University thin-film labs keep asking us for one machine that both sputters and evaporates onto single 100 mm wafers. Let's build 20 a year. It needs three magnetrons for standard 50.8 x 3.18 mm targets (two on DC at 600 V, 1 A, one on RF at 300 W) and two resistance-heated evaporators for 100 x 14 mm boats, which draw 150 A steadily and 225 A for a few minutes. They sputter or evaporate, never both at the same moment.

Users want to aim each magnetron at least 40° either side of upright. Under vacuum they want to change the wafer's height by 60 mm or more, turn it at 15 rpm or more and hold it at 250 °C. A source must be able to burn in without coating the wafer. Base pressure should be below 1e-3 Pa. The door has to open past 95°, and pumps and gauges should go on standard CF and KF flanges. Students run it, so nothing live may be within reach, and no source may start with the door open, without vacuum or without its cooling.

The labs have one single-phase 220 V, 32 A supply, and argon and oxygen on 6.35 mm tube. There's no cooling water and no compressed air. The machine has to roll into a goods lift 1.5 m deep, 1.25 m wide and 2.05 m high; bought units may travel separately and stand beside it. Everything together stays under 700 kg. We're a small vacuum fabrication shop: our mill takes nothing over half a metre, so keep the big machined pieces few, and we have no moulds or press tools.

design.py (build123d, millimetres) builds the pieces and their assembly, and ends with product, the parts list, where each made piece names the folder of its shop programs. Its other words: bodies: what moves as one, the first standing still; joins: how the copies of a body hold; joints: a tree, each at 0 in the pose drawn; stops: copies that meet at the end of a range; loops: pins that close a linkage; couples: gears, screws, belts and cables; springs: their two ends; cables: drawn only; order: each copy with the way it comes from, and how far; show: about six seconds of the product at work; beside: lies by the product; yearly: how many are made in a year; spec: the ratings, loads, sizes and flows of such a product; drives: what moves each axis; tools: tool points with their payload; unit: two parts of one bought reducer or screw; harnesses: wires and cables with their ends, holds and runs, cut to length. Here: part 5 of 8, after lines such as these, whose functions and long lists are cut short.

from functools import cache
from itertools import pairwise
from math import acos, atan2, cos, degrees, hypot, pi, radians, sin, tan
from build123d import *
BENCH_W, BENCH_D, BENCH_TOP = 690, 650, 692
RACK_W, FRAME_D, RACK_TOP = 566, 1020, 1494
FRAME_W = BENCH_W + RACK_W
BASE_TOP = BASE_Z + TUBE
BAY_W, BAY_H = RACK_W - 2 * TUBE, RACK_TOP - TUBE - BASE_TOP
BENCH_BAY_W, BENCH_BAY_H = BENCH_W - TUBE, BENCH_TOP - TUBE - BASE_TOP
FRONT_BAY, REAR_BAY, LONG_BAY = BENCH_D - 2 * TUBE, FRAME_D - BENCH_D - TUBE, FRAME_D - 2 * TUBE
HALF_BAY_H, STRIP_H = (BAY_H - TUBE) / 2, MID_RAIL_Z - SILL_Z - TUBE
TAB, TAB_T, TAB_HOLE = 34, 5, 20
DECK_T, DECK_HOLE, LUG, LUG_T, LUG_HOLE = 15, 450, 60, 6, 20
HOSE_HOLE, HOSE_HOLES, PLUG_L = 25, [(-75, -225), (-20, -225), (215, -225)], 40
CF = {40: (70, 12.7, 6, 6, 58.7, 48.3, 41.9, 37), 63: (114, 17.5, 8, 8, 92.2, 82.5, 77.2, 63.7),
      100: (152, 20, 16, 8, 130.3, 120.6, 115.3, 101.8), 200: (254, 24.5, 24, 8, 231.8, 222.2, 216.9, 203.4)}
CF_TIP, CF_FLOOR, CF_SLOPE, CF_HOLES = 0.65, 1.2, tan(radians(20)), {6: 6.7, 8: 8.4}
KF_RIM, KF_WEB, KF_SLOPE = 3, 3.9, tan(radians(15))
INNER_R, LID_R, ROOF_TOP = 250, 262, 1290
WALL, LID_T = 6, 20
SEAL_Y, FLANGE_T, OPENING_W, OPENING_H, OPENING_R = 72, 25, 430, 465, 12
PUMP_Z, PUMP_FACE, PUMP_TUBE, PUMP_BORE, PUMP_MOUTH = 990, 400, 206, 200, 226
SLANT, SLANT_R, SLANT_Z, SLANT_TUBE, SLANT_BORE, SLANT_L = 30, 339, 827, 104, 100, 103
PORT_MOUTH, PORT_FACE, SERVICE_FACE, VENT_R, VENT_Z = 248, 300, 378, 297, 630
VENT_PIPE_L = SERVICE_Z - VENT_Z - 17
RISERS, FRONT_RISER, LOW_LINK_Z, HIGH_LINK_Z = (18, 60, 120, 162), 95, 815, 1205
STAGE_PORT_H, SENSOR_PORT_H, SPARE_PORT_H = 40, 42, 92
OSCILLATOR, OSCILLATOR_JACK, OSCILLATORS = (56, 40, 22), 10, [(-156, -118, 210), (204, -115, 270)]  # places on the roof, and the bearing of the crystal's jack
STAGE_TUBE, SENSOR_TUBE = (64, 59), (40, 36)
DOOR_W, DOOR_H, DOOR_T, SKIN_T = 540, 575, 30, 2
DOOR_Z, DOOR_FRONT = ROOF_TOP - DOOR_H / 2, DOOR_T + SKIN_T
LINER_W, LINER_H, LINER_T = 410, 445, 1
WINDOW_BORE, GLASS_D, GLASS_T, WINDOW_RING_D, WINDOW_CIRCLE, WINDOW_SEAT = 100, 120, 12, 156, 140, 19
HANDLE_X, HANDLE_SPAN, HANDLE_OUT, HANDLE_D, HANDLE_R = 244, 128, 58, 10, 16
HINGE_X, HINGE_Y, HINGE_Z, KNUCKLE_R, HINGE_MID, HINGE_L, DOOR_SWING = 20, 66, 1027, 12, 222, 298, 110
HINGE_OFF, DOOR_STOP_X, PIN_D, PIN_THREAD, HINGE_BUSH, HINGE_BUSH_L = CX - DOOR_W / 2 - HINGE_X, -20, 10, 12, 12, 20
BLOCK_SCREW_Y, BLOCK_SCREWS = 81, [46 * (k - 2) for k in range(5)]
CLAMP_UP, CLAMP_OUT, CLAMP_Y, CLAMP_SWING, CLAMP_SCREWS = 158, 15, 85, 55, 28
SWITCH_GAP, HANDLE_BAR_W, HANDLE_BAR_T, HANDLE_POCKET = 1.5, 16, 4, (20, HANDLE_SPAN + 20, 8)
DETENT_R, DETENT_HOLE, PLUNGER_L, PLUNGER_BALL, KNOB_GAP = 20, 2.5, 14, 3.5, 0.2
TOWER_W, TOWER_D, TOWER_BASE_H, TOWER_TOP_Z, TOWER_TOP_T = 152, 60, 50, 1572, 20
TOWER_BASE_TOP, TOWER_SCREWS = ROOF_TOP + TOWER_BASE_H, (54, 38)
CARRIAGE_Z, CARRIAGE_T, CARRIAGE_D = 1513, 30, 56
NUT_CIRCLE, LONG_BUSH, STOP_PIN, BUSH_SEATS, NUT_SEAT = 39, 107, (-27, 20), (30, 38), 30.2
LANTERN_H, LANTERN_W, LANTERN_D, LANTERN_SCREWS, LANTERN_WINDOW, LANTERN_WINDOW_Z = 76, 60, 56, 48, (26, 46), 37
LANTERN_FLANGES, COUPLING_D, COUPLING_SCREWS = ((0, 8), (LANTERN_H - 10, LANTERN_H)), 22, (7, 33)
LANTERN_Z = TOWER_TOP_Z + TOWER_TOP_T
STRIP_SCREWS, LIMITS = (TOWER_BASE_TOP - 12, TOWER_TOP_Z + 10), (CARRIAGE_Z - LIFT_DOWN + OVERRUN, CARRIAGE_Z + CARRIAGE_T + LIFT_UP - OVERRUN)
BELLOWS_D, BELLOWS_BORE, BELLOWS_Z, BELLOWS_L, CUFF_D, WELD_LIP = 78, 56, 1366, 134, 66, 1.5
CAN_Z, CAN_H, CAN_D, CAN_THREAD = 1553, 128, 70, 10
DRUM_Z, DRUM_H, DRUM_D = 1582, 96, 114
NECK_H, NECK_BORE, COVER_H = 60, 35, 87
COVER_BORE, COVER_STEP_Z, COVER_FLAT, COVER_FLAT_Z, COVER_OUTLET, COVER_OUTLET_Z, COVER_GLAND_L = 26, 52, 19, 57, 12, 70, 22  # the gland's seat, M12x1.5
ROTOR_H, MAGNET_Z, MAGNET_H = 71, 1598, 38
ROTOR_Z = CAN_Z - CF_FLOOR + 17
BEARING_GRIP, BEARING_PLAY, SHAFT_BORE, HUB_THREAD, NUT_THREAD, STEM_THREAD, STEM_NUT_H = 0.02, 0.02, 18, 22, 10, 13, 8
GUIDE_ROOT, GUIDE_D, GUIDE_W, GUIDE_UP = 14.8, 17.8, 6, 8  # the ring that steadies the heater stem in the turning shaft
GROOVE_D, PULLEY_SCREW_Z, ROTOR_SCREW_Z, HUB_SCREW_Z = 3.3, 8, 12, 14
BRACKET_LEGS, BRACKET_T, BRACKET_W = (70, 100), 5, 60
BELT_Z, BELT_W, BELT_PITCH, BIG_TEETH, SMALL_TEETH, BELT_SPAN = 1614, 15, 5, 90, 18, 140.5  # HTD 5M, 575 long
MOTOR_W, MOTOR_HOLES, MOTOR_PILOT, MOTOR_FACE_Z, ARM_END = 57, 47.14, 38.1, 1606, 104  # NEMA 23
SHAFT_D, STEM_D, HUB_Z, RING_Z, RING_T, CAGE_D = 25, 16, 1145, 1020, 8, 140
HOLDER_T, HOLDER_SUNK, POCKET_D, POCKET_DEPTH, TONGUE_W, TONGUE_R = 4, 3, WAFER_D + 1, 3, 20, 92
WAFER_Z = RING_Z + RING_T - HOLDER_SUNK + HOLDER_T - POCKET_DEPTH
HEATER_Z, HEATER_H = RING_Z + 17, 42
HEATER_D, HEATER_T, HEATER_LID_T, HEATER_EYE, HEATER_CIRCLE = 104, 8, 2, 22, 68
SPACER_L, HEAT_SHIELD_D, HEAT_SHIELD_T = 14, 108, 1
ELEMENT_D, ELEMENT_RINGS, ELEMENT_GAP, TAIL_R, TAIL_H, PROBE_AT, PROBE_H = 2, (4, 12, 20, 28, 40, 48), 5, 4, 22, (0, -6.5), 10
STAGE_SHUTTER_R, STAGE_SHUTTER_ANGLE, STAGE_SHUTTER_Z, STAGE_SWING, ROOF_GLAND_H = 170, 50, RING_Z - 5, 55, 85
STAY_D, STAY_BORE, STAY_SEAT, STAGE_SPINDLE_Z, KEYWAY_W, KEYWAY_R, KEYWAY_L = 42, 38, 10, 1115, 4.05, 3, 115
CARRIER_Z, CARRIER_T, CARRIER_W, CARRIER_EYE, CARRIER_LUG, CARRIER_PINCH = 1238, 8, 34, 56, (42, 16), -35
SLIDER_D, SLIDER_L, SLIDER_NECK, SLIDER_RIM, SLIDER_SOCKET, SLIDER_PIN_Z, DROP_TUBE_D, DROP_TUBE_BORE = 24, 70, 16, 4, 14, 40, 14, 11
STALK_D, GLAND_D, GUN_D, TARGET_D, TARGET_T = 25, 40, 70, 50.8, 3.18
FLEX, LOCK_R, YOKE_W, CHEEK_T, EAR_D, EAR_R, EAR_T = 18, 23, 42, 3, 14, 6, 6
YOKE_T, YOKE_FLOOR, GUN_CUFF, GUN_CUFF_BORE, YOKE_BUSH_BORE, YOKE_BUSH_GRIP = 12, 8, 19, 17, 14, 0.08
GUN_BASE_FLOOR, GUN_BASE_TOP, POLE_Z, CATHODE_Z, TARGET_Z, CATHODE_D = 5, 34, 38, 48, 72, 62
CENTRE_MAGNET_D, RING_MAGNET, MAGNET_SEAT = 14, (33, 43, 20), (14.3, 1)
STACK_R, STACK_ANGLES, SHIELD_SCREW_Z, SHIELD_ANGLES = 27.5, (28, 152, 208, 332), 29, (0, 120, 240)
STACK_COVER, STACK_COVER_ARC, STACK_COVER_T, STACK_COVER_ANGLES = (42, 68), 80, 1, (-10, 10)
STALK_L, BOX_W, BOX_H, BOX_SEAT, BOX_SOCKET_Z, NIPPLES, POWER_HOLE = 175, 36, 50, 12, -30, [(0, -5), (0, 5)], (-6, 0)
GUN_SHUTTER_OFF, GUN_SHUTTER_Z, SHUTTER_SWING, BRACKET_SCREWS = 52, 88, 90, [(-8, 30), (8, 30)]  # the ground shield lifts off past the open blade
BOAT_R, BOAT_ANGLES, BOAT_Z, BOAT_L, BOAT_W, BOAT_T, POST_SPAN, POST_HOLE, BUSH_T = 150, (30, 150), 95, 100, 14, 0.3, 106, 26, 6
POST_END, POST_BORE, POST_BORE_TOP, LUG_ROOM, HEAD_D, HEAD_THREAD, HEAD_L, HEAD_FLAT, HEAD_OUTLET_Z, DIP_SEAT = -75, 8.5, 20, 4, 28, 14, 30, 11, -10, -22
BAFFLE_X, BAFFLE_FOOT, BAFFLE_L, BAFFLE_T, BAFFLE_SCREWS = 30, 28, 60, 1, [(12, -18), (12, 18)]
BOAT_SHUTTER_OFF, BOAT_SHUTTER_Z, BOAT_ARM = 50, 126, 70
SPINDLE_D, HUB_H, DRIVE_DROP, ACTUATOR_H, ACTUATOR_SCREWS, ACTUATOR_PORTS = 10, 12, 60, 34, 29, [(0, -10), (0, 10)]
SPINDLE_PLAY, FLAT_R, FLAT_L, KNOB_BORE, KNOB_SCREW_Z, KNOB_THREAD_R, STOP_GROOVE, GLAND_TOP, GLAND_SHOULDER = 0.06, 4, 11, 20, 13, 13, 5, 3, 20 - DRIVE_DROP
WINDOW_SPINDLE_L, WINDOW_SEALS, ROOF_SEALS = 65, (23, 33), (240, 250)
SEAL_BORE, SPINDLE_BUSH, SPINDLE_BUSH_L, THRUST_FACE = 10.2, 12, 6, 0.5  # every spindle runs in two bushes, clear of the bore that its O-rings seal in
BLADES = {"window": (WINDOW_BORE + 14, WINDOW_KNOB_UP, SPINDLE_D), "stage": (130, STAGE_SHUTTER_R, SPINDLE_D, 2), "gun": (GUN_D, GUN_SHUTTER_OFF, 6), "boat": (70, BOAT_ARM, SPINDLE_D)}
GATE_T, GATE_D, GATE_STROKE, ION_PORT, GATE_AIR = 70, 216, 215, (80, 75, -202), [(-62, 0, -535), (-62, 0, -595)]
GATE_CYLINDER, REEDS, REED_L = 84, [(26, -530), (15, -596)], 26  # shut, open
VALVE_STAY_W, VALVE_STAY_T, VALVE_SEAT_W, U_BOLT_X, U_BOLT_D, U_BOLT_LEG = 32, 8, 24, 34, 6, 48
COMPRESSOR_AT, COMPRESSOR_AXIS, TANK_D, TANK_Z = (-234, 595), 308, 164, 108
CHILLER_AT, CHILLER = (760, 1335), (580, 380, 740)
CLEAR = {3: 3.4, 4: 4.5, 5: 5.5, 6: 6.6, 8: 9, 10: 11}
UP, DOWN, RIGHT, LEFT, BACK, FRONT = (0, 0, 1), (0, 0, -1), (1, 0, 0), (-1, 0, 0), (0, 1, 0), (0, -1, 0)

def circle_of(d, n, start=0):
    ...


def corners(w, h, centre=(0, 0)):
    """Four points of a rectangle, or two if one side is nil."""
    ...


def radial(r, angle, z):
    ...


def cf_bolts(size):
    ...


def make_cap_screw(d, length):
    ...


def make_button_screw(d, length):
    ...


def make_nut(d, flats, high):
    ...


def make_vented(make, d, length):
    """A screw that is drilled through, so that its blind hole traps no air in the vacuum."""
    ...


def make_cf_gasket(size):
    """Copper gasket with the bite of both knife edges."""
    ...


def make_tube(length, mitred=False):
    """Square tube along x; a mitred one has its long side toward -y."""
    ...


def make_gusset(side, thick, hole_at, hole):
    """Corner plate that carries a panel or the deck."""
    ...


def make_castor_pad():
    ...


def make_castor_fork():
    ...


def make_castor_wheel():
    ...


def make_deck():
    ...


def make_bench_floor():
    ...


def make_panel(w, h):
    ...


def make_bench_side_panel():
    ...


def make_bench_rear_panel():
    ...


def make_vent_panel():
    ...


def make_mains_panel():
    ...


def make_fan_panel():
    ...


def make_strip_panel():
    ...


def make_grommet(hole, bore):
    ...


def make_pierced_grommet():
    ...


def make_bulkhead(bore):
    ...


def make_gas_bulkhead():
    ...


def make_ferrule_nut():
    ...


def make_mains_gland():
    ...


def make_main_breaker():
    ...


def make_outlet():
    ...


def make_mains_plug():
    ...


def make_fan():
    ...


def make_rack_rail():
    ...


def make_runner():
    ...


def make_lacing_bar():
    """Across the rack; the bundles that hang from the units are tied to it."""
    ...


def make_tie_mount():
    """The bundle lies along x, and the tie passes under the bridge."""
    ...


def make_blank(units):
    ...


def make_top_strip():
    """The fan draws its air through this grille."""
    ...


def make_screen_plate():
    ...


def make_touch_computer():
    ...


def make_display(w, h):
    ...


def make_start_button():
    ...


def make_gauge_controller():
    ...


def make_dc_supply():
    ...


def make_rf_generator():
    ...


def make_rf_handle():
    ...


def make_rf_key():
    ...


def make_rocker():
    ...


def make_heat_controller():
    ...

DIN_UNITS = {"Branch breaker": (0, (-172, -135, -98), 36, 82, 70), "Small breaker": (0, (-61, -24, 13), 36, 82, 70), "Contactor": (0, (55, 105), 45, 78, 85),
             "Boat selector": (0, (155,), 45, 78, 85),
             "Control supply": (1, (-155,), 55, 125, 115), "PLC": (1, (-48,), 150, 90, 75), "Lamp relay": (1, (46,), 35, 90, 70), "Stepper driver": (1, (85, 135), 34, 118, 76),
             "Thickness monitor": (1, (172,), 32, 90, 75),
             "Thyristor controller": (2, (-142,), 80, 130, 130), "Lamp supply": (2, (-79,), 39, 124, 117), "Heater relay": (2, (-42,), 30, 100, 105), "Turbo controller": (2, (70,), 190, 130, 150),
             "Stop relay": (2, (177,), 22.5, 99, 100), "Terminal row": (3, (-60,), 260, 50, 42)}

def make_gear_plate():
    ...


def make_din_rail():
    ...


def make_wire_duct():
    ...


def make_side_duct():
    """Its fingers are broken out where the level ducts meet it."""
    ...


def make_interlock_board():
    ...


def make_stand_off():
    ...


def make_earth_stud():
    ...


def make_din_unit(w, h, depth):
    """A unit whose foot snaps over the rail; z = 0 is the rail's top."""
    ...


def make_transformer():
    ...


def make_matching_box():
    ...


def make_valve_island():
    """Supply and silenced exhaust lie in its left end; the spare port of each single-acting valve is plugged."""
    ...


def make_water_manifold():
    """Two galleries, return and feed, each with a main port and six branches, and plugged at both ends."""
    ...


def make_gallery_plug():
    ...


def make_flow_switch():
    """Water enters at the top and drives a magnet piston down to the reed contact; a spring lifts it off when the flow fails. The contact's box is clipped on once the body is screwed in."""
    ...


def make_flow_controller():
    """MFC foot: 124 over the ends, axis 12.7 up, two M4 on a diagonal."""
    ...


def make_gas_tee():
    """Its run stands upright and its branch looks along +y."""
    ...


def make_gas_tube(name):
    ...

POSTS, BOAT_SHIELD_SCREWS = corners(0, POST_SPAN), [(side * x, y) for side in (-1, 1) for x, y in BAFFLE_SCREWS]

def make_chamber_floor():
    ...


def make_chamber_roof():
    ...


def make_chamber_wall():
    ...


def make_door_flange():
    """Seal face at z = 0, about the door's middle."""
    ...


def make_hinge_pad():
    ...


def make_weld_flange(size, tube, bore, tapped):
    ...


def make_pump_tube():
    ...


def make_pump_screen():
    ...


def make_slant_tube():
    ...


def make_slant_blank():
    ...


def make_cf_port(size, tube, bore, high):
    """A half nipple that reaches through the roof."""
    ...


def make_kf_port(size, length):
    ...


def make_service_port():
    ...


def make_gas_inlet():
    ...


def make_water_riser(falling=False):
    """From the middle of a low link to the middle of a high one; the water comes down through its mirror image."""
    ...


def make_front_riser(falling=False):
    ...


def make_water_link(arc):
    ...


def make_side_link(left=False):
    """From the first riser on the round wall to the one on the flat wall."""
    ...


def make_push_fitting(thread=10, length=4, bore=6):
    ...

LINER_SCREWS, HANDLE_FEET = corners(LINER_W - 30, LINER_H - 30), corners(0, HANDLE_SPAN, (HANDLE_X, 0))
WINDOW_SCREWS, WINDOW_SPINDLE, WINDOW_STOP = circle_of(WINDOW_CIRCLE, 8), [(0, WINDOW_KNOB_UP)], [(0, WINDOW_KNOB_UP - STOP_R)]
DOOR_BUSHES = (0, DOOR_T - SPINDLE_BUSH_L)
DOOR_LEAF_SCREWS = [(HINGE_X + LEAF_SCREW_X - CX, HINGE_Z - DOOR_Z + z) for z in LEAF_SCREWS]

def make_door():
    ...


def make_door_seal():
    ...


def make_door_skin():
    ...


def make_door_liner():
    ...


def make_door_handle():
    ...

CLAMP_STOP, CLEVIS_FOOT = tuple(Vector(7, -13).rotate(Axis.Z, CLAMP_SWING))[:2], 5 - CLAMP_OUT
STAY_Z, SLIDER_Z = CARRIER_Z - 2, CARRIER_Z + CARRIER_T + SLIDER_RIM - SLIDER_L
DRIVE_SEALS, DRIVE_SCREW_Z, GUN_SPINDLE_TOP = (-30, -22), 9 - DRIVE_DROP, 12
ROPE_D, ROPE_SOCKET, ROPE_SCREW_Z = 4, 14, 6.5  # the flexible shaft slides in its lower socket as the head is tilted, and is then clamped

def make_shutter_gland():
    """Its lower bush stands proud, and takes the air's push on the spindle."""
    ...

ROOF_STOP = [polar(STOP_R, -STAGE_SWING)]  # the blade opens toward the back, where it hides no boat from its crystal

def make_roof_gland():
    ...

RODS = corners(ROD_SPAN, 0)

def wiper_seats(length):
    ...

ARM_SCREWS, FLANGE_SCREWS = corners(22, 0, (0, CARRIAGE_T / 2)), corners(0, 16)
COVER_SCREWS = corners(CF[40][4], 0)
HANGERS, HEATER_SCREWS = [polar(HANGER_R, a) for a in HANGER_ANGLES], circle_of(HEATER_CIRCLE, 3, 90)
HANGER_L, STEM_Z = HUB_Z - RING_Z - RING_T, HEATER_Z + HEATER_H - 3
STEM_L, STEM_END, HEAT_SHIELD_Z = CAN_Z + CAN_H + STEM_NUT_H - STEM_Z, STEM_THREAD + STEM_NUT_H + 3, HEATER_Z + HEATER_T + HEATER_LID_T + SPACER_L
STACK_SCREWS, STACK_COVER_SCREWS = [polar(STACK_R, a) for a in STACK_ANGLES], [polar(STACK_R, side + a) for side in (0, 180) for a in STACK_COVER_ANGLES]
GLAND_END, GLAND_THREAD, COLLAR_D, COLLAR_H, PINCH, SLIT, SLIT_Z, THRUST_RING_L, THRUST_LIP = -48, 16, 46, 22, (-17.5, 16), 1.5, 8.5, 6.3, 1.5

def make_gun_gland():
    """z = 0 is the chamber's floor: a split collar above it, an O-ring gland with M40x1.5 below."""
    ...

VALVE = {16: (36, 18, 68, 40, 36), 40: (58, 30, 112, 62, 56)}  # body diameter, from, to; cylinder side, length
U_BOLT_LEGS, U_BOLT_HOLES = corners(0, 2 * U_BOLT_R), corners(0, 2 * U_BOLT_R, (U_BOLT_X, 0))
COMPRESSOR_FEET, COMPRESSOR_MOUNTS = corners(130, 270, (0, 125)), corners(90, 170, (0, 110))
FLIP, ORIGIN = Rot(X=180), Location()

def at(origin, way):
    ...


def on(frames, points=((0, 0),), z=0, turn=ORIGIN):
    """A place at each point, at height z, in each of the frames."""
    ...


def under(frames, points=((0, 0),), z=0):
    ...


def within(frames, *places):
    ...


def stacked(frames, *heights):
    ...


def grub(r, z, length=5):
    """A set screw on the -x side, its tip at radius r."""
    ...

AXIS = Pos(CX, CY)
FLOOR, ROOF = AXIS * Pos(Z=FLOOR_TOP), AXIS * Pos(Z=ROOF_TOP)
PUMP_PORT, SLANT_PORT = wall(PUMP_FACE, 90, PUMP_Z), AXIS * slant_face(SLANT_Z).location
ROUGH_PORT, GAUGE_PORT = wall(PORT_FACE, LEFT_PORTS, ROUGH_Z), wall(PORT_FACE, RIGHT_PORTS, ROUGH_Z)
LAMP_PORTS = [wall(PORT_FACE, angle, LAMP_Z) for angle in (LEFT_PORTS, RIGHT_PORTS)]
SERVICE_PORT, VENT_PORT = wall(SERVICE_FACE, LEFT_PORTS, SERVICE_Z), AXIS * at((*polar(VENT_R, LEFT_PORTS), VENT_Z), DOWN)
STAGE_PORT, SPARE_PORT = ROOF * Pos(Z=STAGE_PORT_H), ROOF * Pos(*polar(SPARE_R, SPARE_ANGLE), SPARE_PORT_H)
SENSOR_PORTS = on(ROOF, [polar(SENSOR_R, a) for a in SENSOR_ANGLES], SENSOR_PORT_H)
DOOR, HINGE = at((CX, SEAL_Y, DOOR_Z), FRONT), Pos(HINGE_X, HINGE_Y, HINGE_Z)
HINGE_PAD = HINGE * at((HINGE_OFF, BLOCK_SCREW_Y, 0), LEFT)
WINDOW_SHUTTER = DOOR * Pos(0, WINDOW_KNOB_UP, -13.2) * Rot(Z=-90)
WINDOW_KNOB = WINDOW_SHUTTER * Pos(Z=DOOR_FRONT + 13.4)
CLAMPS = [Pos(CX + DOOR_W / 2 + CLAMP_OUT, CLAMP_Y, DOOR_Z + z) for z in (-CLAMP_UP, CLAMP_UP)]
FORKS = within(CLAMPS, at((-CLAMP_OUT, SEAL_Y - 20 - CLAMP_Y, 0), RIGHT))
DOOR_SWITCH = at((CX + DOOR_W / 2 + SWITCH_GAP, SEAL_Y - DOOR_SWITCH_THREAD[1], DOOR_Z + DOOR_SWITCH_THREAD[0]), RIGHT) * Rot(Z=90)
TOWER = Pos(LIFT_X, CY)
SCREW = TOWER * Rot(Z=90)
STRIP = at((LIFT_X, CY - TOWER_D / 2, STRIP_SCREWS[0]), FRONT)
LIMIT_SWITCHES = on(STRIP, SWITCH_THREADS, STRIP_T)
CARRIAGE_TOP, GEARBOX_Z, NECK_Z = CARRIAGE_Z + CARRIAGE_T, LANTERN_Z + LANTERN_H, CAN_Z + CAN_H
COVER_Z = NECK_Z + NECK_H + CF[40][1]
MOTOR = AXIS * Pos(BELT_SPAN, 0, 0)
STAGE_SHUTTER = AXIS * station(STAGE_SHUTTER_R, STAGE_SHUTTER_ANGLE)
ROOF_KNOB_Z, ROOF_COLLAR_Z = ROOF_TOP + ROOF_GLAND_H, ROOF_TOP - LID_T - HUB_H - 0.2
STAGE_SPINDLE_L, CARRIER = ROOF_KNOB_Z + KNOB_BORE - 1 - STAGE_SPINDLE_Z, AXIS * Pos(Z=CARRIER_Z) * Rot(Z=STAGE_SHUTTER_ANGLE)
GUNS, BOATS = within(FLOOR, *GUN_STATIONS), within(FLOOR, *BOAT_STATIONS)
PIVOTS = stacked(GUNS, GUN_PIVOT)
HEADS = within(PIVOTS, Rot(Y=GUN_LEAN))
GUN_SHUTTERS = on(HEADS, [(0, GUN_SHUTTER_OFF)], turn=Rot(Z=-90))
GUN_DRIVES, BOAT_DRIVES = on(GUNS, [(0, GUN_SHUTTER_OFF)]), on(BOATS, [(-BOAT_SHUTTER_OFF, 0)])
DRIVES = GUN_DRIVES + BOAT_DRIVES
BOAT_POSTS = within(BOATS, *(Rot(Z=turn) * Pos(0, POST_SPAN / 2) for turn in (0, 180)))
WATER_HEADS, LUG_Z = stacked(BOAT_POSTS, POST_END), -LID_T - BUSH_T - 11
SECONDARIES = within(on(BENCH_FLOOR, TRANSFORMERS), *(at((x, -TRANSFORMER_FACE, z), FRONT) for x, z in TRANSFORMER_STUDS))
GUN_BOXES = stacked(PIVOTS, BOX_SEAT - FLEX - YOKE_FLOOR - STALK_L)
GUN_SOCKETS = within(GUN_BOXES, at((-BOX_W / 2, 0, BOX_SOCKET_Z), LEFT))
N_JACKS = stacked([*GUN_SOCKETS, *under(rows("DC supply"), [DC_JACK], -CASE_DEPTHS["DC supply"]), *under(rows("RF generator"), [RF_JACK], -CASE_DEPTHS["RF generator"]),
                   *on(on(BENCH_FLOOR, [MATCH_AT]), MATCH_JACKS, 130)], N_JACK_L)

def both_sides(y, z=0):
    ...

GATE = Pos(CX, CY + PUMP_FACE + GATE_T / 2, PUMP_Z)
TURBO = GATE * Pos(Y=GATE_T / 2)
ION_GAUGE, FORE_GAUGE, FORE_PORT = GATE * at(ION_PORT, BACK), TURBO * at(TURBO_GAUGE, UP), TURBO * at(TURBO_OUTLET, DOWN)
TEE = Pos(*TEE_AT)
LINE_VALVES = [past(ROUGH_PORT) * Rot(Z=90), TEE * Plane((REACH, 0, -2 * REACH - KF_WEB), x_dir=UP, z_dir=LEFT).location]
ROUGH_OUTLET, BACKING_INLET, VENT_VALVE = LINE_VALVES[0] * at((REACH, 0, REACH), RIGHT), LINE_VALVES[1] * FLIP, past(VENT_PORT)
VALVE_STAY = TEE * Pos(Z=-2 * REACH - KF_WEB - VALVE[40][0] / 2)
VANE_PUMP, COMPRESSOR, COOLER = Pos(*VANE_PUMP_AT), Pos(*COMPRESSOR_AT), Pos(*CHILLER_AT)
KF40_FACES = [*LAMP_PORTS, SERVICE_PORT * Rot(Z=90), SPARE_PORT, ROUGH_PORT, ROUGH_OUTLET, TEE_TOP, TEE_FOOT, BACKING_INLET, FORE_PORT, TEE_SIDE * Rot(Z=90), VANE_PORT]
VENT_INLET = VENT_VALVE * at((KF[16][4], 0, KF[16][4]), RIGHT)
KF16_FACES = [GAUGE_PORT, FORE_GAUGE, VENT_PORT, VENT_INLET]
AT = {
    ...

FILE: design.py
    "Liner screw": under(DOOR, LINER_SCREWS, -LINER_T),
    "Door handle": on(DOOR, [(HANDLE_X, 0)], DOOR_FRONT),
    "Handle bar": on(DOOR, [(HANDLE_X, 0)], DOOR_T - HANDLE_BAR_T),
    "Handle screw": under(DOOR, HANDLE_FEET, DOOR_T - HANDLE_BAR_T),
    "Window seal": stacked(DOOR, WINDOW_SEAT - 1),
    "Window": stacked(DOOR, WINDOW_SEAT),
    "Window cushion": stacked(DOOR, WINDOW_SEAT + GLASS_T),
    "Window ring": stacked(DOOR, DOOR_FRONT),
    "Window screw": on(DOOR, WINDOW_SCREWS, DOOR_FRONT + 6),
    "Window spindle": [WINDOW_SHUTTER],
    "Window spindle seal": stacked(WINDOW_SHUTTER, *WINDOW_SEALS),
    "Window hub": [WINDOW_SHUTTER],
    "Window blade": stacked(WINDOW_SHUTTER, -1),
    "Window knob": [WINDOW_KNOB],
    "Knob cap": stacked(WINDOW_KNOB, 34),
    "Ball plunger": on(WINDOW_KNOB, [(DETENT_R, 0)], -KNOB_GAP),
    "Window set screw": [WINDOW_SHUTTER * grub(FLAT_R, HUB_H / 2), WINDOW_KNOB * grub(FLAT_R, KNOB_SCREW_Z)],
    "Knob stop pin": on(DOOR, WINDOW_STOP, DOOR_T - 6) + on(STAGE_SHUTTER, ROOF_STOP, ROOF_KNOB_Z - 8),
    "Hinge block": [HINGE],
    "Hinge bush": stacked(HINGE, HINGE_MID / 2 - HINGE_BUSH_L) + under(HINGE, z=HINGE_BUSH_L - HINGE_MID / 2),
    "Hinge block screw": on(HINGE_PAD, [(0, z) for z in BLOCK_SCREWS], 6),
    "Hinge leaf": [HINGE],
    "Hinge leaf screw": on(DOOR, DOOR_LEAF_SCREWS, DOOR_FRONT + 4),
    "Hinge washer": stacked(HINGE, HINGE_MID / 2, -HINGE_MID / 2 - 2.2),
    "Hinge pin": [HINGE],
    "Hinge nut": on(HINGE, z=HINGE_L / 2) + under(HINGE, z=-HINGE_L / 2),
    "Clamp clevis": CLAMPS,
    "Clevis screw": on(within(CLAMPS, at((CLEVIS_FOOT, 0, 0), RIGHT)), corners(0, CLAMP_SCREWS + 12)),
    "Swing bolt": CLAMPS,
    "Clamp pivot": stacked(CLAMPS, -12),
    "Clamp stop pin": on(CLAMPS, [CLAMP_STOP], -12),
    "Clamp fork": FORKS,
    "Fork screw": on(FORKS, corners(0, CLAMP_SCREWS), 6),
    "Clamp knob": within(CLAMPS, at((0, SEAL_Y - DOOR_FRONT - CLAMP_Y, 0), FRONT)),
    "Door switch": [DOOR_SWITCH],
    "Switch spacer": stacked(DOOR_SWITCH, -SWITCH_GAP),
    "Door switch screw": stacked(DOOR_SWITCH, 8),
    # Lift
    "Lift base": stacked(TOWER, ROOF_TOP),
    "Lift base screw": on(TOWER, corners(*TOWER_SCREWS), ROOF_TOP + 30),
    "Guide rod": on(TOWER, RODS, TOWER_BASE_TOP),
    "Stop sleeve": on(TOWER, RODS[1:], TOWER_BASE_TOP),
    "Lift top": stacked(TOWER, TOWER_TOP_Z),
    "Rod screw": on(TOWER, RODS, LANTERN_Z - 9),
    "Screw bearing outer": stacked(TOWER, TOWER_BASE_TOP - 8, LANTERN_Z - 8),
    "Screw bearing inner": stacked(TOWER, TOWER_BASE_TOP - 8, LANTERN_Z - 8),
    "Lead screw": stacked(SCREW, TOWER_BASE_TOP),
    "Lead nut": stacked(TOWER, CARRIAGE_Z),
    "Lead nut screw": under(TOWER, circle_of(NUT_CIRCLE, 4, 45), CARRIAGE_Z - 8),
    "Screw lock nut": stacked(TOWER, LANTERN_Z),
    "Carriage": stacked(TOWER, CARRIAGE_Z),
    "Short bush": on(TOWER, RODS[:1], CARRIAGE_TOP),
    "Long bush": on(TOWER, RODS[1:], CARRIAGE_TOP),
    "Rod wiper": [TOWER * Pos(*rod, CARRIAGE_TOP + z) for rod, length in zip(RODS, (CARRIAGE_T, LONG_BUSH)) for z in wiper_seats(length)],
    "Lift stop pin": on(TOWER, [STOP_PIN], CARRIAGE_TOP - 10),
    "Lantern": stacked(TOWER, LANTERN_Z),
    "Lantern screw": on(TOWER, corners(LANTERN_SCREWS, LANTERN_SCREWS), LANTERN_Z + 8),
    "Lift coupling": stacked(SCREW, LANTERN_Z + 14),
    "Coupling set screw": within(SCREW, *(grub(4.5, LANTERN_Z + 14 + z) for z in COUPLING_SCREWS)),
    "Lift gearbox": stacked(TOWER, GEARBOX_Z),
    "Lift motor": stacked(TOWER, GEARBOX_Z + 48),
    "Lift motor shaft": under(SCREW, z=GEARBOX_Z),
    "Gearbox screw": on(TOWER, corners(LANTERN_SCREWS, LANTERN_SCREWS), GEARBOX_Z + 10),
    "Switch strip": [STRIP],
    "Strip screw": on(STRIP, [(0, z - STRIP_SCREWS[0]) for z in STRIP_SCREWS], 3),
    "Limit switch": LIMIT_SWITCHES,
    "Limit switch screw": stacked(LIMIT_SWITCHES, 8),
    # Rotary drive and stage
    "Stage gasket": [STAGE_PORT, AXIS * Pos(Z=CAN_Z)],
    "Bellows foot": under(STAGE_PORT),
    "Foot screw": on(STAGE_PORT, cf_bolts(63), CF[63][1]),
    "Stage bellows": stacked(AXIS, BELLOWS_Z),
    "Bellows head": stacked(AXIS, CAN_Z),
    "Motor arm": stacked(AXIS, CARRIAGE_Z),
    "Motor bracket": stacked(MOTOR, MOTOR_FACE_Z),
    "Motor bracket screw": on(AXIS * at((ARM_END + BRACKET_T, 0, CARRIAGE_Z), RIGHT), ARM_SCREWS),
    "Stage motor": stacked(MOTOR, MOTOR_FACE_Z),
    "Stage motor shaft": stacked(MOTOR, MOTOR_FACE_Z),
    "Stage motor screw": on(MOTOR, corners(MOTOR_HOLES, MOTOR_HOLES), MOTOR_FACE_Z + BRACKET_T),
    "Motor pulley": stacked(MOTOR, BELT_Z - 0.5),
    "Motor pulley set screw": within(MOTOR, grub(3.5, BELT_Z + 7.5)),
    "Belt": stacked(AXIS, BELT_Z),
    "Pulley flange": stacked(MOTOR, BELT_Z + BELT_W + 0.5),
    "Pulley flange screw": on(MOTOR, FLANGE_SCREWS, BELT_Z + BELT_W + 1.5),
    "Drive can": stacked(AXIS, CAN_Z),
    "Can screw": on(AXIS, cf_bolts(63), CAN_Z + CF[63][1]),
    "Drum bearing inner": stacked(AXIS, DRUM_Z, DRUM_Z + DRUM_H - 15),
    "Drum bearing outer": stacked(AXIS, DRUM_Z, DRUM_Z + DRUM_H - 15),
    "Lock ring": stacked(AXIS, DRUM_Z + DRUM_H - 5),
    "Magnet drum": stacked(AXIS, DRUM_Z),
    "Drum magnet": stacked(AXIS, MAGNET_Z),
    "Drum pulley": stacked(AXIS, BELT_Z - 0.5),
    "Rotor magnet": stacked(AXIS, MAGNET_Z),
    "Magnet rotor": stacked(AXIS, ROTOR_Z),
    "Shaft bearing outer": stacked(AXIS, ROTOR_Z - 17, ROTOR_Z + ROTOR_H),
    "Shaft bearing inner": stacked(AXIS, ROTOR_Z - 17, ROTOR_Z + ROTOR_H),
    "Stage shaft": stacked(AXIS, HUB_Z),
    "Shaft nut": stacked(AXIS, ROTOR_Z + ROTOR_H + 17),
    "Stage set screw": within(AXIS, grub(SHAFT_D / 2, ROTOR_Z + ROTOR_SCREW_Z), grub(DRUM_D / 2, BELT_Z + BELT_W / 2), grub(SHAFT_D / 2, HUB_Z + HUB_SCREW_Z)),
    "Neck gasket": stacked(AXIS, NECK_Z, NECK_Z + NECK_H),
    "Neck": stacked(AXIS, NECK_Z),
    "Neck screw": on(stacked(AXIS, NECK_Z, NECK_Z + NECK_H), cf_bolts(40), CF[40][1]),
    "Heater feedthrough": stacked(AXIS, NECK_Z + NECK_H),
    "Terminal cover": stacked(AXIS, COVER_Z),
    "Cover gland": within(stacked(AXIS, COVER_Z), radial(COVER_FLAT, 90, COVER_OUTLET_Z).location),
    "Cover screw": on(AXIS, COVER_SCREWS, COVER_Z + 10),
    "Stage hub": stacked(AXIS, HUB_Z),
    "Hanger": on(AXIS, HANGERS, RING_Z + RING_T),
    "Hanger screw": on(AXIS, HANGERS, HUB_Z + 6),
    "Stage ring": stacked(AXIS, RING_Z),
    "Wafer holder": stacked(AXIS, RING_Z + RING_T - HOLDER_SUNK),
    "Wafer": stacked(AXIS, WAFER_Z),
    "Heater stem": stacked(AXIS, STEM_Z),
    "Stem nut": stacked(AXIS, NECK_Z - CF_FLOOR, STEM_Z + STEM_THREAD),
    "Stem guide ring": stacked(AXIS, HUB_Z + GUIDE_UP),
    "Heater can": stacked(AXIS, HEATER_Z),
    "Heater plate": stacked(AXIS, HEATER_Z),
    "Heating element": stacked(AXIS, HEATER_Z + HEATER_T - ELEMENT_D / 2),
    "Thermocouple": on(AXIS, [PROBE_AT], HEATER_Z + HEATER_T),
    "Heater lid": stacked(AXIS, HEATER_Z + HEATER_T),
    "Heater spacer": on(stacked(AXIS, HEAT_SHIELD_Z - SPACER_L, HEAT_SHIELD_Z + HEAT_SHIELD_T), HEATER_SCREWS),
    "Heat shield": stacked(AXIS, HEAT_SHIELD_Z),
    "Heater screw": on(AXIS, HEATER_SCREWS, HEATER_Z + HEATER_H),
    "Stage spindle": stacked(STAGE_SHUTTER, STAGE_SPINDLE_Z),
    "Stage spindle seal": stacked(STAGE_SHUTTER * Pos(Z=STAGE_SPINDLE_Z), *ROOF_SEALS),
    "Stage shutter hub": stacked(STAGE_SHUTTER, ROOF_COLLAR_Z),
    "Shutter stay": stacked(AXIS, STAY_Z),
    "Shutter carrier": [CARRIER],
    "Carrier screw": within(CARRIER, at((CARRIER_PINCH, -CARRIER_LUG[1] / 2, CARRIER_T / 2), FRONT)),
    "Shutter slider": stacked(STAGE_SHUTTER, SLIDER_Z),
    "Slider pin": within(STAGE_SHUTTER, at((-KEYWAY_R - 0.2, 0, SLIDER_Z + SLIDER_PIN_Z), LEFT)),
    "Drop tube": stacked(STAGE_SHUTTER, STAGE_SHUTTER_Z),
    "Stage blade": stacked(STAGE_SHUTTER, STAGE_SHUTTER_Z - BLADES["stage"][3]),
    "Roof knob": stacked(STAGE_SHUTTER, ROOF_KNOB_Z),
    "Stage shutter set screw": within(STAGE_SHUTTER, grub(FLAT_R, ROOF_KNOB_Z + KNOB_SCREW_Z), grub((SPINDLE_D - SPINDLE_PLAY) / 2, ROOF_COLLAR_Z + HUB_H / 2), grub(DROP_TUBE_D / 2, SLIDER_Z + SLIDER_SOCKET / 2)),
    "Sensor gasket": [*SENSOR_PORTS, ION_GAUGE],
    "Thickness sensor": SENSOR_PORTS,
    "Crystal oscillator": within(ROOF, *(Pos(x, y) * Rot(Z=bearing) for x, y, bearing in OSCILLATORS)),
    "Sensor screw": on([*SENSOR_PORTS, ION_GAUGE], cf_bolts(40), CF[40][1]),
    # Magnetron guns
    "Gun stalk": under(PIVOTS, z=-FLEX - YOKE_FLOOR),
    "Gun yoke": PIVOTS,
    "Yoke bush": stacked(PIVOTS, -FLEX - YOKE_FLOOR),
    "Gun bellows": PIVOTS,
    "Bellows cuff": stacked(PIVOTS, -FLEX - YOKE_FLOOR),
    "Head cuff": stacked(HEADS, FLEX),
    "Gun base": HEADS,
    "Gun cheek": within(HEADS, *both_sides(YOKE_W / 2)),
    "Pivot screw": within(PIVOTS, *both_sides(YOKE_W / 2 + CHEEK_T)),
    "Tilt screw": within(PIVOTS, *both_sides(YOKE_W / 2 + CHEEK_T, -LOCK_R)),
    "Insulator seal": stacked(HEADS, GUN_BASE_TOP - 0.5, POLE_Z + 0.5),
    "Gun insulator": HEADS,
    "Pole plate": HEADS,
    "Water nipple": under(HEADS, NIPPLES, POLE_Z),
    "Hose sleeve": under(HEADS, NIPPLES, POLE_Z),
    "Ring magnet": stacked(HEADS, CATHODE_Z),
    "Centre magnet": stacked(HEADS, CATHODE_Z - MAGNET_SEAT[1]),
    "Flow guide": stacked(HEADS, CATHODE_Z),
    "Cathode seal": stacked(HEADS, CATHODE_Z + 0.5),
    "Cathode": HEADS,
    "Stack bush": on(HEADS, STACK_SCREWS, FLEX + 7),
    "Stack screw": under(HEADS, STACK_SCREWS, FLEX + 5),
    "Stack cover": within(stacked(HEADS, FLEX), ORIGIN, Rot(Z=180)),
    "Stack cover screw": under(HEADS, STACK_COVER_SCREWS, FLEX - STACK_COVER_T),
    "Target": stacked(HEADS, TARGET_Z),
    "Target ring": stacked(HEADS, TARGET_Z),
    "Ground shield": HEADS,
    "Shield screw": within(HEADS, *(radial(GUN_D / 2, a, SHIELD_SCREW_Z).location for a in SHIELD_ANGLES)),
    "Shutter bracket": HEADS,
    "Shutter bracket screw": under(HEADS, BRACKET_SCREWS, FLEX - 5),
    "Shutter sleeve": stacked(GUN_SHUTTERS, FLEX - 5),
    "Shutter rod": GUN_SHUTTERS,
    "Gun shutter hub": stacked(GUN_SHUTTERS, GUN_SHUTTER_Z - HUB_H),
    "Gun blade": stacked(GUN_SHUTTERS, GUN_SHUTTER_Z),
    "Gun hub set screw": within(GUN_SHUTTERS, grub(2.5, GUN_SHUTTER_Z - HUB_H / 2)),
    "Pinch screw": within(GUNS, at((PINCH[0], -7, PINCH[1]), FRONT)),
    "Stalk seal": stacked(GUNS, GLAND_END + (10 + THRUST_RING_L) / 2),
    "Thrust ring": stacked(GUNS, GLAND_END),
    "Gland nut": stacked(GUNS, GLAND_END - THRUST_LIP),
    "Gun box": GUN_BOXES,
    "Box bung": stacked(GUN_BOXES, -BOX_H),
    "Box set screw": within(GUN_BOXES, grub(STALK_D / 2, -BOX_SEAT / 2)),
    "Gun socket": GUN_SOCKETS,
    "N plug": N_JACKS,
    "Gun spindle": GUN_DRIVES,
    "Rope set screw": within(GUN_DRIVES + GUN_SHUTTERS, grub(ROPE_D / 2, ROPE_SCREW_Z, 3)),
    # Evaporators and shutter drives
    "Actuator": stacked(DRIVES, -DRIVE_DROP),
    "Actuator shaft": stacked(DRIVES, -DRIVE_DROP),
    "Actuator screw": under(DRIVES, corners(ACTUATOR_SCREWS, 0), -DRIVE_DROP - ACTUATOR_H),
    "Spindle set screw": within(DRIVES, grub(2.5, DRIVE_SCREW_Z)),
    "Spindle seal": stacked(DRIVES, *DRIVE_SEALS),
    "Spindle bush": [*under(DRIVES, z=GLAND_SHOULDER - THRUST_FACE + SPINDLE_BUSH_L), *stacked(DRIVES, GLAND_TOP - SPINDLE_BUSH_L),
                     *under(STAGE_SHUTTER, z=ROOF_TOP - LID_T + SPINDLE_BUSH_L), *stacked(STAGE_SHUTTER, ROOF_KNOB_Z - SPINDLE_BUSH_L),
                     *under(DOOR, WINDOW_SPINDLE, SPINDLE_BUSH_L), *on(DOOR, WINDOW_SPINDLE, DOOR_BUSHES[1])],
    "Boat spindle": BOAT_DRIVES,
    "Boat shutter hub": stacked(BOAT_DRIVES, BOAT_SHUTTER_Z - HUB_H),
    "Boat blade": stacked(BOAT_DRIVES, BOAT_SHUTTER_Z),
    "Boat hub set screw": within(BOAT_DRIVES, grub(4, BOAT_SHUTTER_Z - HUB_H / 2)),
    "Boat post": BOAT_POSTS,
    "Upper post bush": BOAT_POSTS,
    "Lower post bush": under(BOAT_POSTS, z=-LID_T),
    "Bush seal": stacked(BOAT_POSTS, 0.6),
    "Post seal": stacked(BOAT_POSTS, BUSH_T - 0.6),
    "Post washer": under(BOAT_POSTS, z=-LID_T - BUSH_T),
    "Post nut": under(BOAT_POSTS, z=-LID_T - BUSH_T - 3) + under(BOAT_POSTS, z=LUG_Z - LUG_ROOM),
    "Post lug": on(BOATS, [(0, POST_SPAN / 2), (0, -POST_SPAN / 2)], LUG_Z, FLIP * Rot(Z=90)),
    "Transformer lug": SECONDARIES,
    "Terminal nut": stacked(SECONDARIES, LUG_ROOM),
    "Water head": WATER_HEADS,
    "Dip tube": stacked(WATER_HEADS, DIP_SEAT),
    "Head seal": stacked(WATER_HEADS, -0.5),
    "Head fitting": within(WATER_HEADS, at((0, 0, -HEAD_L), DOWN), at((0, HEAD_FLAT, HEAD_OUTLET_Z), BACK)),
    "Jaw stud": stacked(BOAT_POSTS, BOAT_Z + 16),
    "Boat": stacked(BOATS, BOAT_Z),
    "Boat jaw": stacked(BOAT_POSTS, BOAT_Z),
    "Wing nut": stacked(BOAT_POSTS, BOAT_Z + 6),
    "Boat shield": within(BOATS, ORIGIN, Rot(Z=180)),
    "Boat shield screw": on(BOATS, BOAT_SHIELD_SCREWS, BAFFLE_T),
    # Pumping line
    "Pump gasket": stacked(PUMP_PORT, 0, GATE_T),
    "Gate valve": [GATE],
    "Gate": [GATE],
    "Gate switch": on(GATE * at((-GATE_CYLINDER / 2, 0, 0), LEFT), REEDS),
    "Gate bolt": under(PUMP_PORT, cf_bolts(200), -CF[200][1]) + on(PUMP_PORT, cf_bolts(200), GATE_T + CF[200][1]),
    "Turbopump": [TURBO],
    "Turbo rotor": stacked(PUMP_PORT, GATE_T),
    "Ion gauge": [ION_GAUGE],
    "Ion gauge cap": stacked(ION_GAUGE, 28),
    "KF40 ring": stacked(KF40_FACES, KF_WEB / 2),
    "KF40 clamp": stacked(KF40_FACES, KF_WEB / 2),
    "KF40 jaw": stacked(KF40_FACES, KF_WEB / 2),
    "KF16 ring": stacked(KF16_FACES, KF_WEB / 2),
    "KF16 clamp": stacked(KF16_FACES, KF_WEB / 2),
    "KF16 jaw": stacked(KF16_FACES, KF_WEB / 2),
    "Lamp holder": under(LAMP_PORTS, z=KF_WEB),
    "Lamp bulb": under(LAMP_PORTS, z=KF_WEB),
    "Port blank": under([SERVICE_PORT, SPARE_PORT], z=KF_WEB),
    "Pirani gauge": under([GAUGE_PORT, FORE_GAUGE], z=KF_WEB),
    "Pirani cap": stacked([GAUGE_PORT, FORE_GAUGE], KF_WEB + 58),
    "Line valve": LINE_VALVES,
    "Line valve cylinder": LINE_VALVES,
    "Line poppet": LINE_VALVES,
    "Vent valve": [VENT_VALVE],
    "Vent valve cylinder": [VENT_VALVE],
    "Vent poppet": [VENT_VALVE],
    "Vent filter": under(VENT_INLET, z=KF_WEB),
    "Foreline tee": [TEE],
    "Valve stay": [VALVE_STAY],
    "U-bolt": on(VALVE_STAY, [(U_BOLT_X, 0)], VALVE[40][0] / 2),
    "Stay nut": under(VALVE_STAY, U_BOLT_HOLES, -VALVE_STAY_T),
    "Roughing hose": [ORIGIN],
    "Foreline hose": [ORIGIN],
    "Pump hose": [ORIGIN],
    # Units on the floor
    "Vane pump": [VANE_PUMP],
    "Pump cowl": [VANE_PUMP],
    "Air tank": [COMPRESSOR],
    "Compressor foot": on(COMPRESSOR, COMPRESSOR_FEET),
    "Compressor mount": on(COMPRESSOR, COMPRESSOR_MOUNTS, 202),
    "Compressor": [COMPRESSOR],
    "Compressor fan": [COMPRESSOR * at((0, 8, COMPRESSOR_AXIS), FRONT)],
    "Compressor grille": [COMPRESSOR * at((0, 4, COMPRESSOR_AXIS), FRONT)],
    "Pressure switch": on(COMPRESSOR, [(0, 258)], TANK_Z + TANK_D / 2),
    "Delivery pipe": [COMPRESSOR],
    "Air regulator": on(COMPRESSOR, [(-97, 45)], 162),
    "Chiller": [COOLER],
    "Chiller handle": on(COOLER, corners(CHILLER[0] - 90, 0), CHILLER[2]),
    "Chiller readout": on(COOLER * at((CHILLER[0] / 2, 0, 0), RIGHT), [(-55, 365)]),
    "Chiller switch": on(COOLER * at((CHILLER[0] / 2, 0, 0), RIGHT), [(92, 365)]),
}
# These screws are one piece each, wherever they serve
SHARED = {
    "Set screw M4x5": ("Window set screw", "Coupling set screw", "Motor pulley set screw", "Stage set screw", "Stage shutter set screw",
                     "Gun hub set screw", "Box set screw", "Spindle set screw", "Boat hub set screw"),
    "Button screw M4x8": ("Outlet screw", "Breaker screw", "Fan screw", "Screen screw"),
    "Button screw M4x10": ("Strip screw", "Stage motor screw"),
    "Button screw M6x10": ("Castor screw", "Rack screw", "Unit screw"),
    "Cap screw M3x16": ("Door switch screw", "Cover screw"),
    "Cap screw M4x16": ("Lead nut screw", "Lantern screw", "Pinch screw", "Carrier screw"),
    "Cap screw M5x16": ("Clevis screw", "Fork screw", "Motor bracket screw"),
    "Cap screw M8x30": ("Foot screw", "Can screw"),
    "Vented screw M3x6": ("Shield screw", "Stack cover screw"),
}
AT |= {name: [place for use in uses for place in AT[use]] for name, uses in SHARED.items()}


def placed(piece, name):
    return [place * piece for place in AT[name]]


if __name__ == "__main__":
    assembly = Compound(children=[
        *placed(make_tube(FRAME_W, True), "Base rail"),  # Base rail
        *placed(make_tube(FRAME_D, True), "Side rail"),  # Side rail
        *placed(make_tube(RACK_W, True), "Top rail"),  # Top rail
        *placed(make_tube(LONG_BAY), "Base tie"),  # Base tie
        *placed(make_tube(BAY_H), "Rack post"),  # Rack post
        *placed(make_tube(BENCH_TOP - BASE_TOP), "Bench post"),  # Bench post
        *placed(make_tube(BENCH_BAY_W), "Bench rail"),  # Bench rail
        *placed(make_tube(FRONT_BAY), "Front tie"),  # Front tie
        *placed(make_tube(REAR_BAY), "Rear tie"),  # Rear tie
        *placed(make_tube(BAY_W), "Back rail"),  # Back rail
        *placed(make_gusset(TAB, TAB_T, TAB_HOLE, 5), "Panel tab"),  # Panel tab
        *placed(make_gusset(LUG, LUG_T, LUG_HOLE, CLEAR[8]), "Deck lug"),  # Deck lug
        *placed(make_castor_pad(), "Castor pad"),  # Castor pad
        *placed(make_bench_floor(), "Bench floor"),  # Bench floor
        *placed(make_rack_rail(), "Rack rail"),  # Rack rail
        *placed(make_runner(), "Runner"),  # Runner
        *placed(make_lacing_bar(), "Lacing bar"),  # Lacing bar
        *placed(make_castor_fork(), "Castor fork"),  # Castor fork
        *placed(make_castor_wheel(), "Castor wheel"),  # Castor wheel
        *placed(make_deck(), "Deck"),  # Deck
        *placed(make_cap_screw(8, 14), "Deck screw"),  # Deck screw
        *placed(make_panel(BENCH_BAY_W, BENCH_BAY_H), "Bench front panel"),  # Bench front panel
        *placed(make_bench_side_panel(), "Bench side panel"),  # Bench side panel
        *placed(make_bench_rear_panel(), "Bench rear panel"),  # Bench rear panel
        *placed(make_panel(BENCH_BAY_W, REAR_BAY), "Platform"),  # Platform
        *placed(make_panel(BAY_W, LONG_BAY), "Rack lid"),  # Rack lid
        *placed(make_panel(FRONT_BAY, HALF_BAY_H), "Rack side panel"),  # Rack side panel
        *placed(make_vent_panel(), "Vent panel"),  # Vent panel
        *placed(make_mains_panel(), "Mains panel"),  # Mains panel
        *placed(make_panel(BAY_W, HALF_BAY_H), "Rack back panel"),  # Rack back panel
        *placed(make_fan_panel(), "Fan panel"),  # Fan panel
        *placed(make_strip_panel(), "Strip panel"),  # Strip panel
        *placed(make_button_screw(5, 8), "Panel screw"),  # Panel screw
        *placed(make_bulkhead(8), "Bulkhead union"),  # Bulkhead union
        *placed(make_bulkhead(6), "Air bulkhead"),  # Air bulkhead
        *placed(make_gas_bulkhead(), "Gas bulkhead"),  # Gas bulkhead
        *placed(make_nut(14, 21, 7), "Bulkhead nut"),  # Bulkhead nut
        *placed(make_ferrule_nut(), "Ferrule nut"),  # Ferrule nut
        *placed(make_outlet(), "Outlet"),  # Outlet
        *placed(make_mains_plug(), "Mains plug"),  # Mains plug
        *placed(make_grommet(HOSE_HOLE, 20), "Hose grommet"),  # Hose grommet
        *placed(make_pierced_grommet(), "Pierced grommet"),  # Pierced grommet
        *placed(make_grommet(50, 42), "Cable grommet"),  # Cable grommet
        *placed(make_mains_gland(), "Mains gland"),  # Mains gland

        *placed(make_nut(20, 26, 6), "Mains gland nut"),  # Mains gland nut
        *placed(make_main_breaker(), "Main breaker"),  # Main breaker
        *placed(make_fan(), "Rack fan"),  # Rack fan
        *placed(make_top_strip(), "Top strip"),  # Top strip
        *placed(make_screen_plate(), "Screen plate"),  # Screen plate
        *placed(make_blank(1), "Blank 1U"),  # Blank 1U
        *placed(make_blank(2), "Blank 2U"),  # Blank 2U
        *placed(make_blank(5), "Blank 5U"),  # Blank 5U
        *placed(make_touch_computer(), "Touch computer"),  # Touch computer
        *placed(make_display(318, 176), "Touch screen"),  # Touch screen
        *placed(make_start_button(), "Power button"),  # Power button
        *placed(make_nut(16, 24, 8), "Button nut"),  # Button nut
        *placed(make_gauge_controller(), "Gauge controller"),  # Gauge controller
        *placed(make_display(102, 24), "Gauge readout"),  # Gauge readout
        *placed(make_rocker(), "Gauge switch"),  # Gauge switch
        *placed(make_dc_supply(), "DC supply"),  # DC supply
        *placed(make_display(106, 40), "DC readout"),  # DC readout
        *placed(make_rf_generator(), "RF generator"),  # RF generator
        *placed(make_display(120, 46), "RF readout"),  # RF readout
        *placed(make_rocker(), "RF switch"),  # RF switch
        *placed(make_rf_key(), "RF key"),  # RF key
        *placed(make_rf_handle(), "RF handle"),  # RF handle
        *placed(make_heat_controller(), "Heat controller"),  # Heat controller
        *placed(make_display(66, 46), "Heat readout"),  # Heat readout
        *placed(make_rocker(), "Heat switch"),  # Heat switch
        *placed(make_gear_plate(), "Gear plate"),  # Gear plate
        *placed(make_button_screw(5, 8), "Gear plate screw"),  # Gear plate screw
        *placed(make_din_rail(), "DIN rail"),  # DIN rail
        *placed(make_wire_duct(), "Wire duct"),  # Wire duct
        *placed(make_side_duct(), "Side duct"),  # Side duct
        *placed(make_button_screw(4, 6), "Rail screw"),  # Rail screw
        *placed(make_din_unit(*DIN_UNITS["Branch breaker"][2:]), "Branch breaker"),  # Branch breaker
        *placed(make_din_unit(*DIN_UNITS["Small breaker"][2:]), "Small breaker"),  # Small breaker
        *placed(make_din_unit(*DIN_UNITS["Contactor"][2:]), "Contactor"),  # Contactor
        *placed(make_din_unit(*DIN_UNITS["Boat selector"][2:]), "Boat selector"),  # Boat selector
        *placed(make_din_unit(*DIN_UNITS["Control supply"][2:]), "Control supply"),  # Control supply
        *placed(make_din_unit(*DIN_UNITS["Lamp supply"][2:]), "Lamp supply"),  # Lamp supply
        *placed(make_din_unit(*DIN_UNITS["PLC"][2:]), "PLC"),  # PLC
        *placed(make_din_unit(*DIN_UNITS["Lamp relay"][2:]), "Lamp relay"),  # Lamp relay
        *placed(make_din_unit(*DIN_UNITS["Stepper driver"][2:]), "Stepper driver"),  # Stepper driver
        *placed(make_din_unit(*DIN_UNITS["Thickness monitor"][2:]), "Thickness monitor"),  # Thickness monitor
        *placed(make_din_unit(*DIN_UNITS["Thyristor controller"][2:]), "Thyristor controller"),  # Thyristor controller
        *placed(make_din_unit(*DIN_UNITS["Heater relay"][2:]), "Heater relay"),  # Heater relay
        *placed(make_din_unit(*DIN_UNITS["Turbo controller"][2:]), "Turbo controller"),  # Turbo controller
        *placed(make_din_unit(*DIN_UNITS["Stop relay"][2:]), "Stop relay"),  # Stop relay
        *placed(make_din_unit(*DIN_UNITS["Terminal row"][2:]), "Terminal row"),  # Terminal row
        *placed(make_din_unit(8, 44, 34), "End stop"),  # End stop
        *placed(make_stand_off(), "Stand-off"),  # Stand-off
        *placed(make_interlock_board(), "Interlock board"),  # Interlock board
        *placed(make_button_screw(3, 6), "Board screw"),  # Board screw
        *placed(make_earth_stud(), "Earth stud"),  # Earth stud
        *placed(make_nut(6, 10, 5.2), "Earth nut"),  # Earth nut
        *placed(make_tie_mount(), "Tie mount"),  # Tie mount
        *placed(make_transformer(), "Boat transformer"),  # Boat transformer
        *placed(make_matching_box(), "Matching box"),  # Matching box
        *placed(make_valve_island(), "Valve island"),  # Valve island
        *placed(make_water_manifold(), "Water manifold"),  # Water manifold
        *placed(make_gallery_plug(), "Gallery plug"),  # Gallery plug
        *placed(make_flow_switch(), "Flow switch"),  # Flow switch
        *placed(make_push_fitting(), "Manifold fitting"),  # Manifold fitting
        *placed(make_push_fitting(), "Small fitting"),  # Small fitting
        *placed(make_push_fitting(), "Gun fitting"),  # Gun fitting
        *placed(make_push_fitting(14, 6, 8), "Main fitting"),  # Main fitting
        *placed(make_flow_controller(), "Flow controller"),  # Flow controller
        *placed(make_button_screw(4, 12), "Flow controller screw"),  # Flow controller screw
        *placed(make_gas_tube("Gas line"), "Gas line"),  # Gas line
        *placed(make_gas_tube("Argon riser"), "Argon riser"),  # Argon riser
        *placed(make_gas_tube("Oxygen riser"), "Oxygen riser"),  # Oxygen riser
        *placed(make_gas_tee(), "Gas tee"),  # Gas tee
        *placed(make_gas_tube("Gas feed"), "Gas feed"),  # Gas feed
        *placed(make_chamber_floor(), "Chamber floor"),  # Chamber floor
        *placed(make_chamber_wall(), "Chamber wall"),  # Chamber wall
        *placed(make_chamber_roof(), "Chamber roof"),  # Chamber roof
        *placed(make_door_flange(), "Door flange"),  # Door flange
        *placed(make_hinge_pad(), "Hinge pad"),  # Hinge pad
        *placed(make_pump_tube(), "Pump tube"),  # Pump tube
        *placed(make_pump_screen(), "Pump screen"),  # Pump screen
        *placed(make_weld_flange(200, PUMP_TUBE, PUMP_BORE, False), "Pump flange"),  # Pump flange
        *placed(make_slant_tube(), "Slant tube"),  # Slant tube
        *placed(make_weld_flange(100, SLANT_TUBE, SLANT_BORE, True), "Slant flange"),  # Slant flange
        *placed(make_kf_port(40, PORT_FACE - PORT_MOUTH), "Side port"),  # Side port
        *placed(make_kf_port(16, PORT_FACE - PORT_MOUTH), "Gauge port"),  # Gauge port
        *placed(make_service_port(), "Service port"),  # Service port
        *placed(make_kf_port(16, VENT_PIPE_L), "Vent pipe"),  # Vent pipe
        *placed(make_cf_port(63, *STAGE_TUBE, STAGE_PORT_H), "Stage port"),  # Stage port
        *placed(make_cf_port(40, *SENSOR_TUBE, SENSOR_PORT_H), "Sensor port"),  # Sensor port
        *placed(make_kf_port(40, SPARE_PORT_H + LID_T), "Spare port"),  # Spare port
        *placed(make_gas_inlet(), "Gas inlet"),  # Gas inlet
        *placed(make_roof_gland(), "Roof gland"),  # Roof gland
        *placed(make_gun_gland(), "Gun gland"),  # Gun gland
        *placed(make_shutter_gland(), "Shutter gland"),  # Shutter gland
        *placed(make_water_riser(), "Water riser"),  # Water riser
        *placed(make_water_riser(True), "Water downcomer"),  # Water downcomer
        *placed(make_front_riser(), "Front riser"),  # Front riser
        *placed(make_front_riser(True), "Front downcomer"),  # Front downcomer
        *placed(make_water_link(RISERS[1] - RISERS[0]), "Low link"),  # Low link
        *placed(make_water_link(RISERS[2] - RISERS[1]), "Rear link"),  # Rear link
        *placed(make_side_link(), "Right link"),  # Right link
        *placed(make_side_link(True), "Left link"),  # Left link
        *placed(make_push_fitting(), "Wall fitting"),  # Wall fitting
        *placed(make_cap_screw(10, 25), "Chamber screw"),  # Chamber screw
        *placed(make_cf_gasket(100), "Slant gasket"),  # Slant gasket
        *placed(make_slant_blank(), "Slant blank"),  # Slant blank
        *placed(make_cap_screw(8, 35), "Slant screw"),  # Slant screw
        *placed(make_door(), "Door"),  # Door
        *placed(make_door_seal(), "Door seal"),  # Door seal
        *placed(make_door_skin(), "Door skin"),  # Door skin
        *placed(make_button_screw(3, 8), "Skin screw"),  # Skin screw
        *placed(make_door_liner(), "Door liner"),  # Door liner
        *placed(make_vented(make_button_screw, 4, 8), "Liner screw"),  # Liner screw
        *placed(make_door_handle(), "Door handle"),  # Door handle
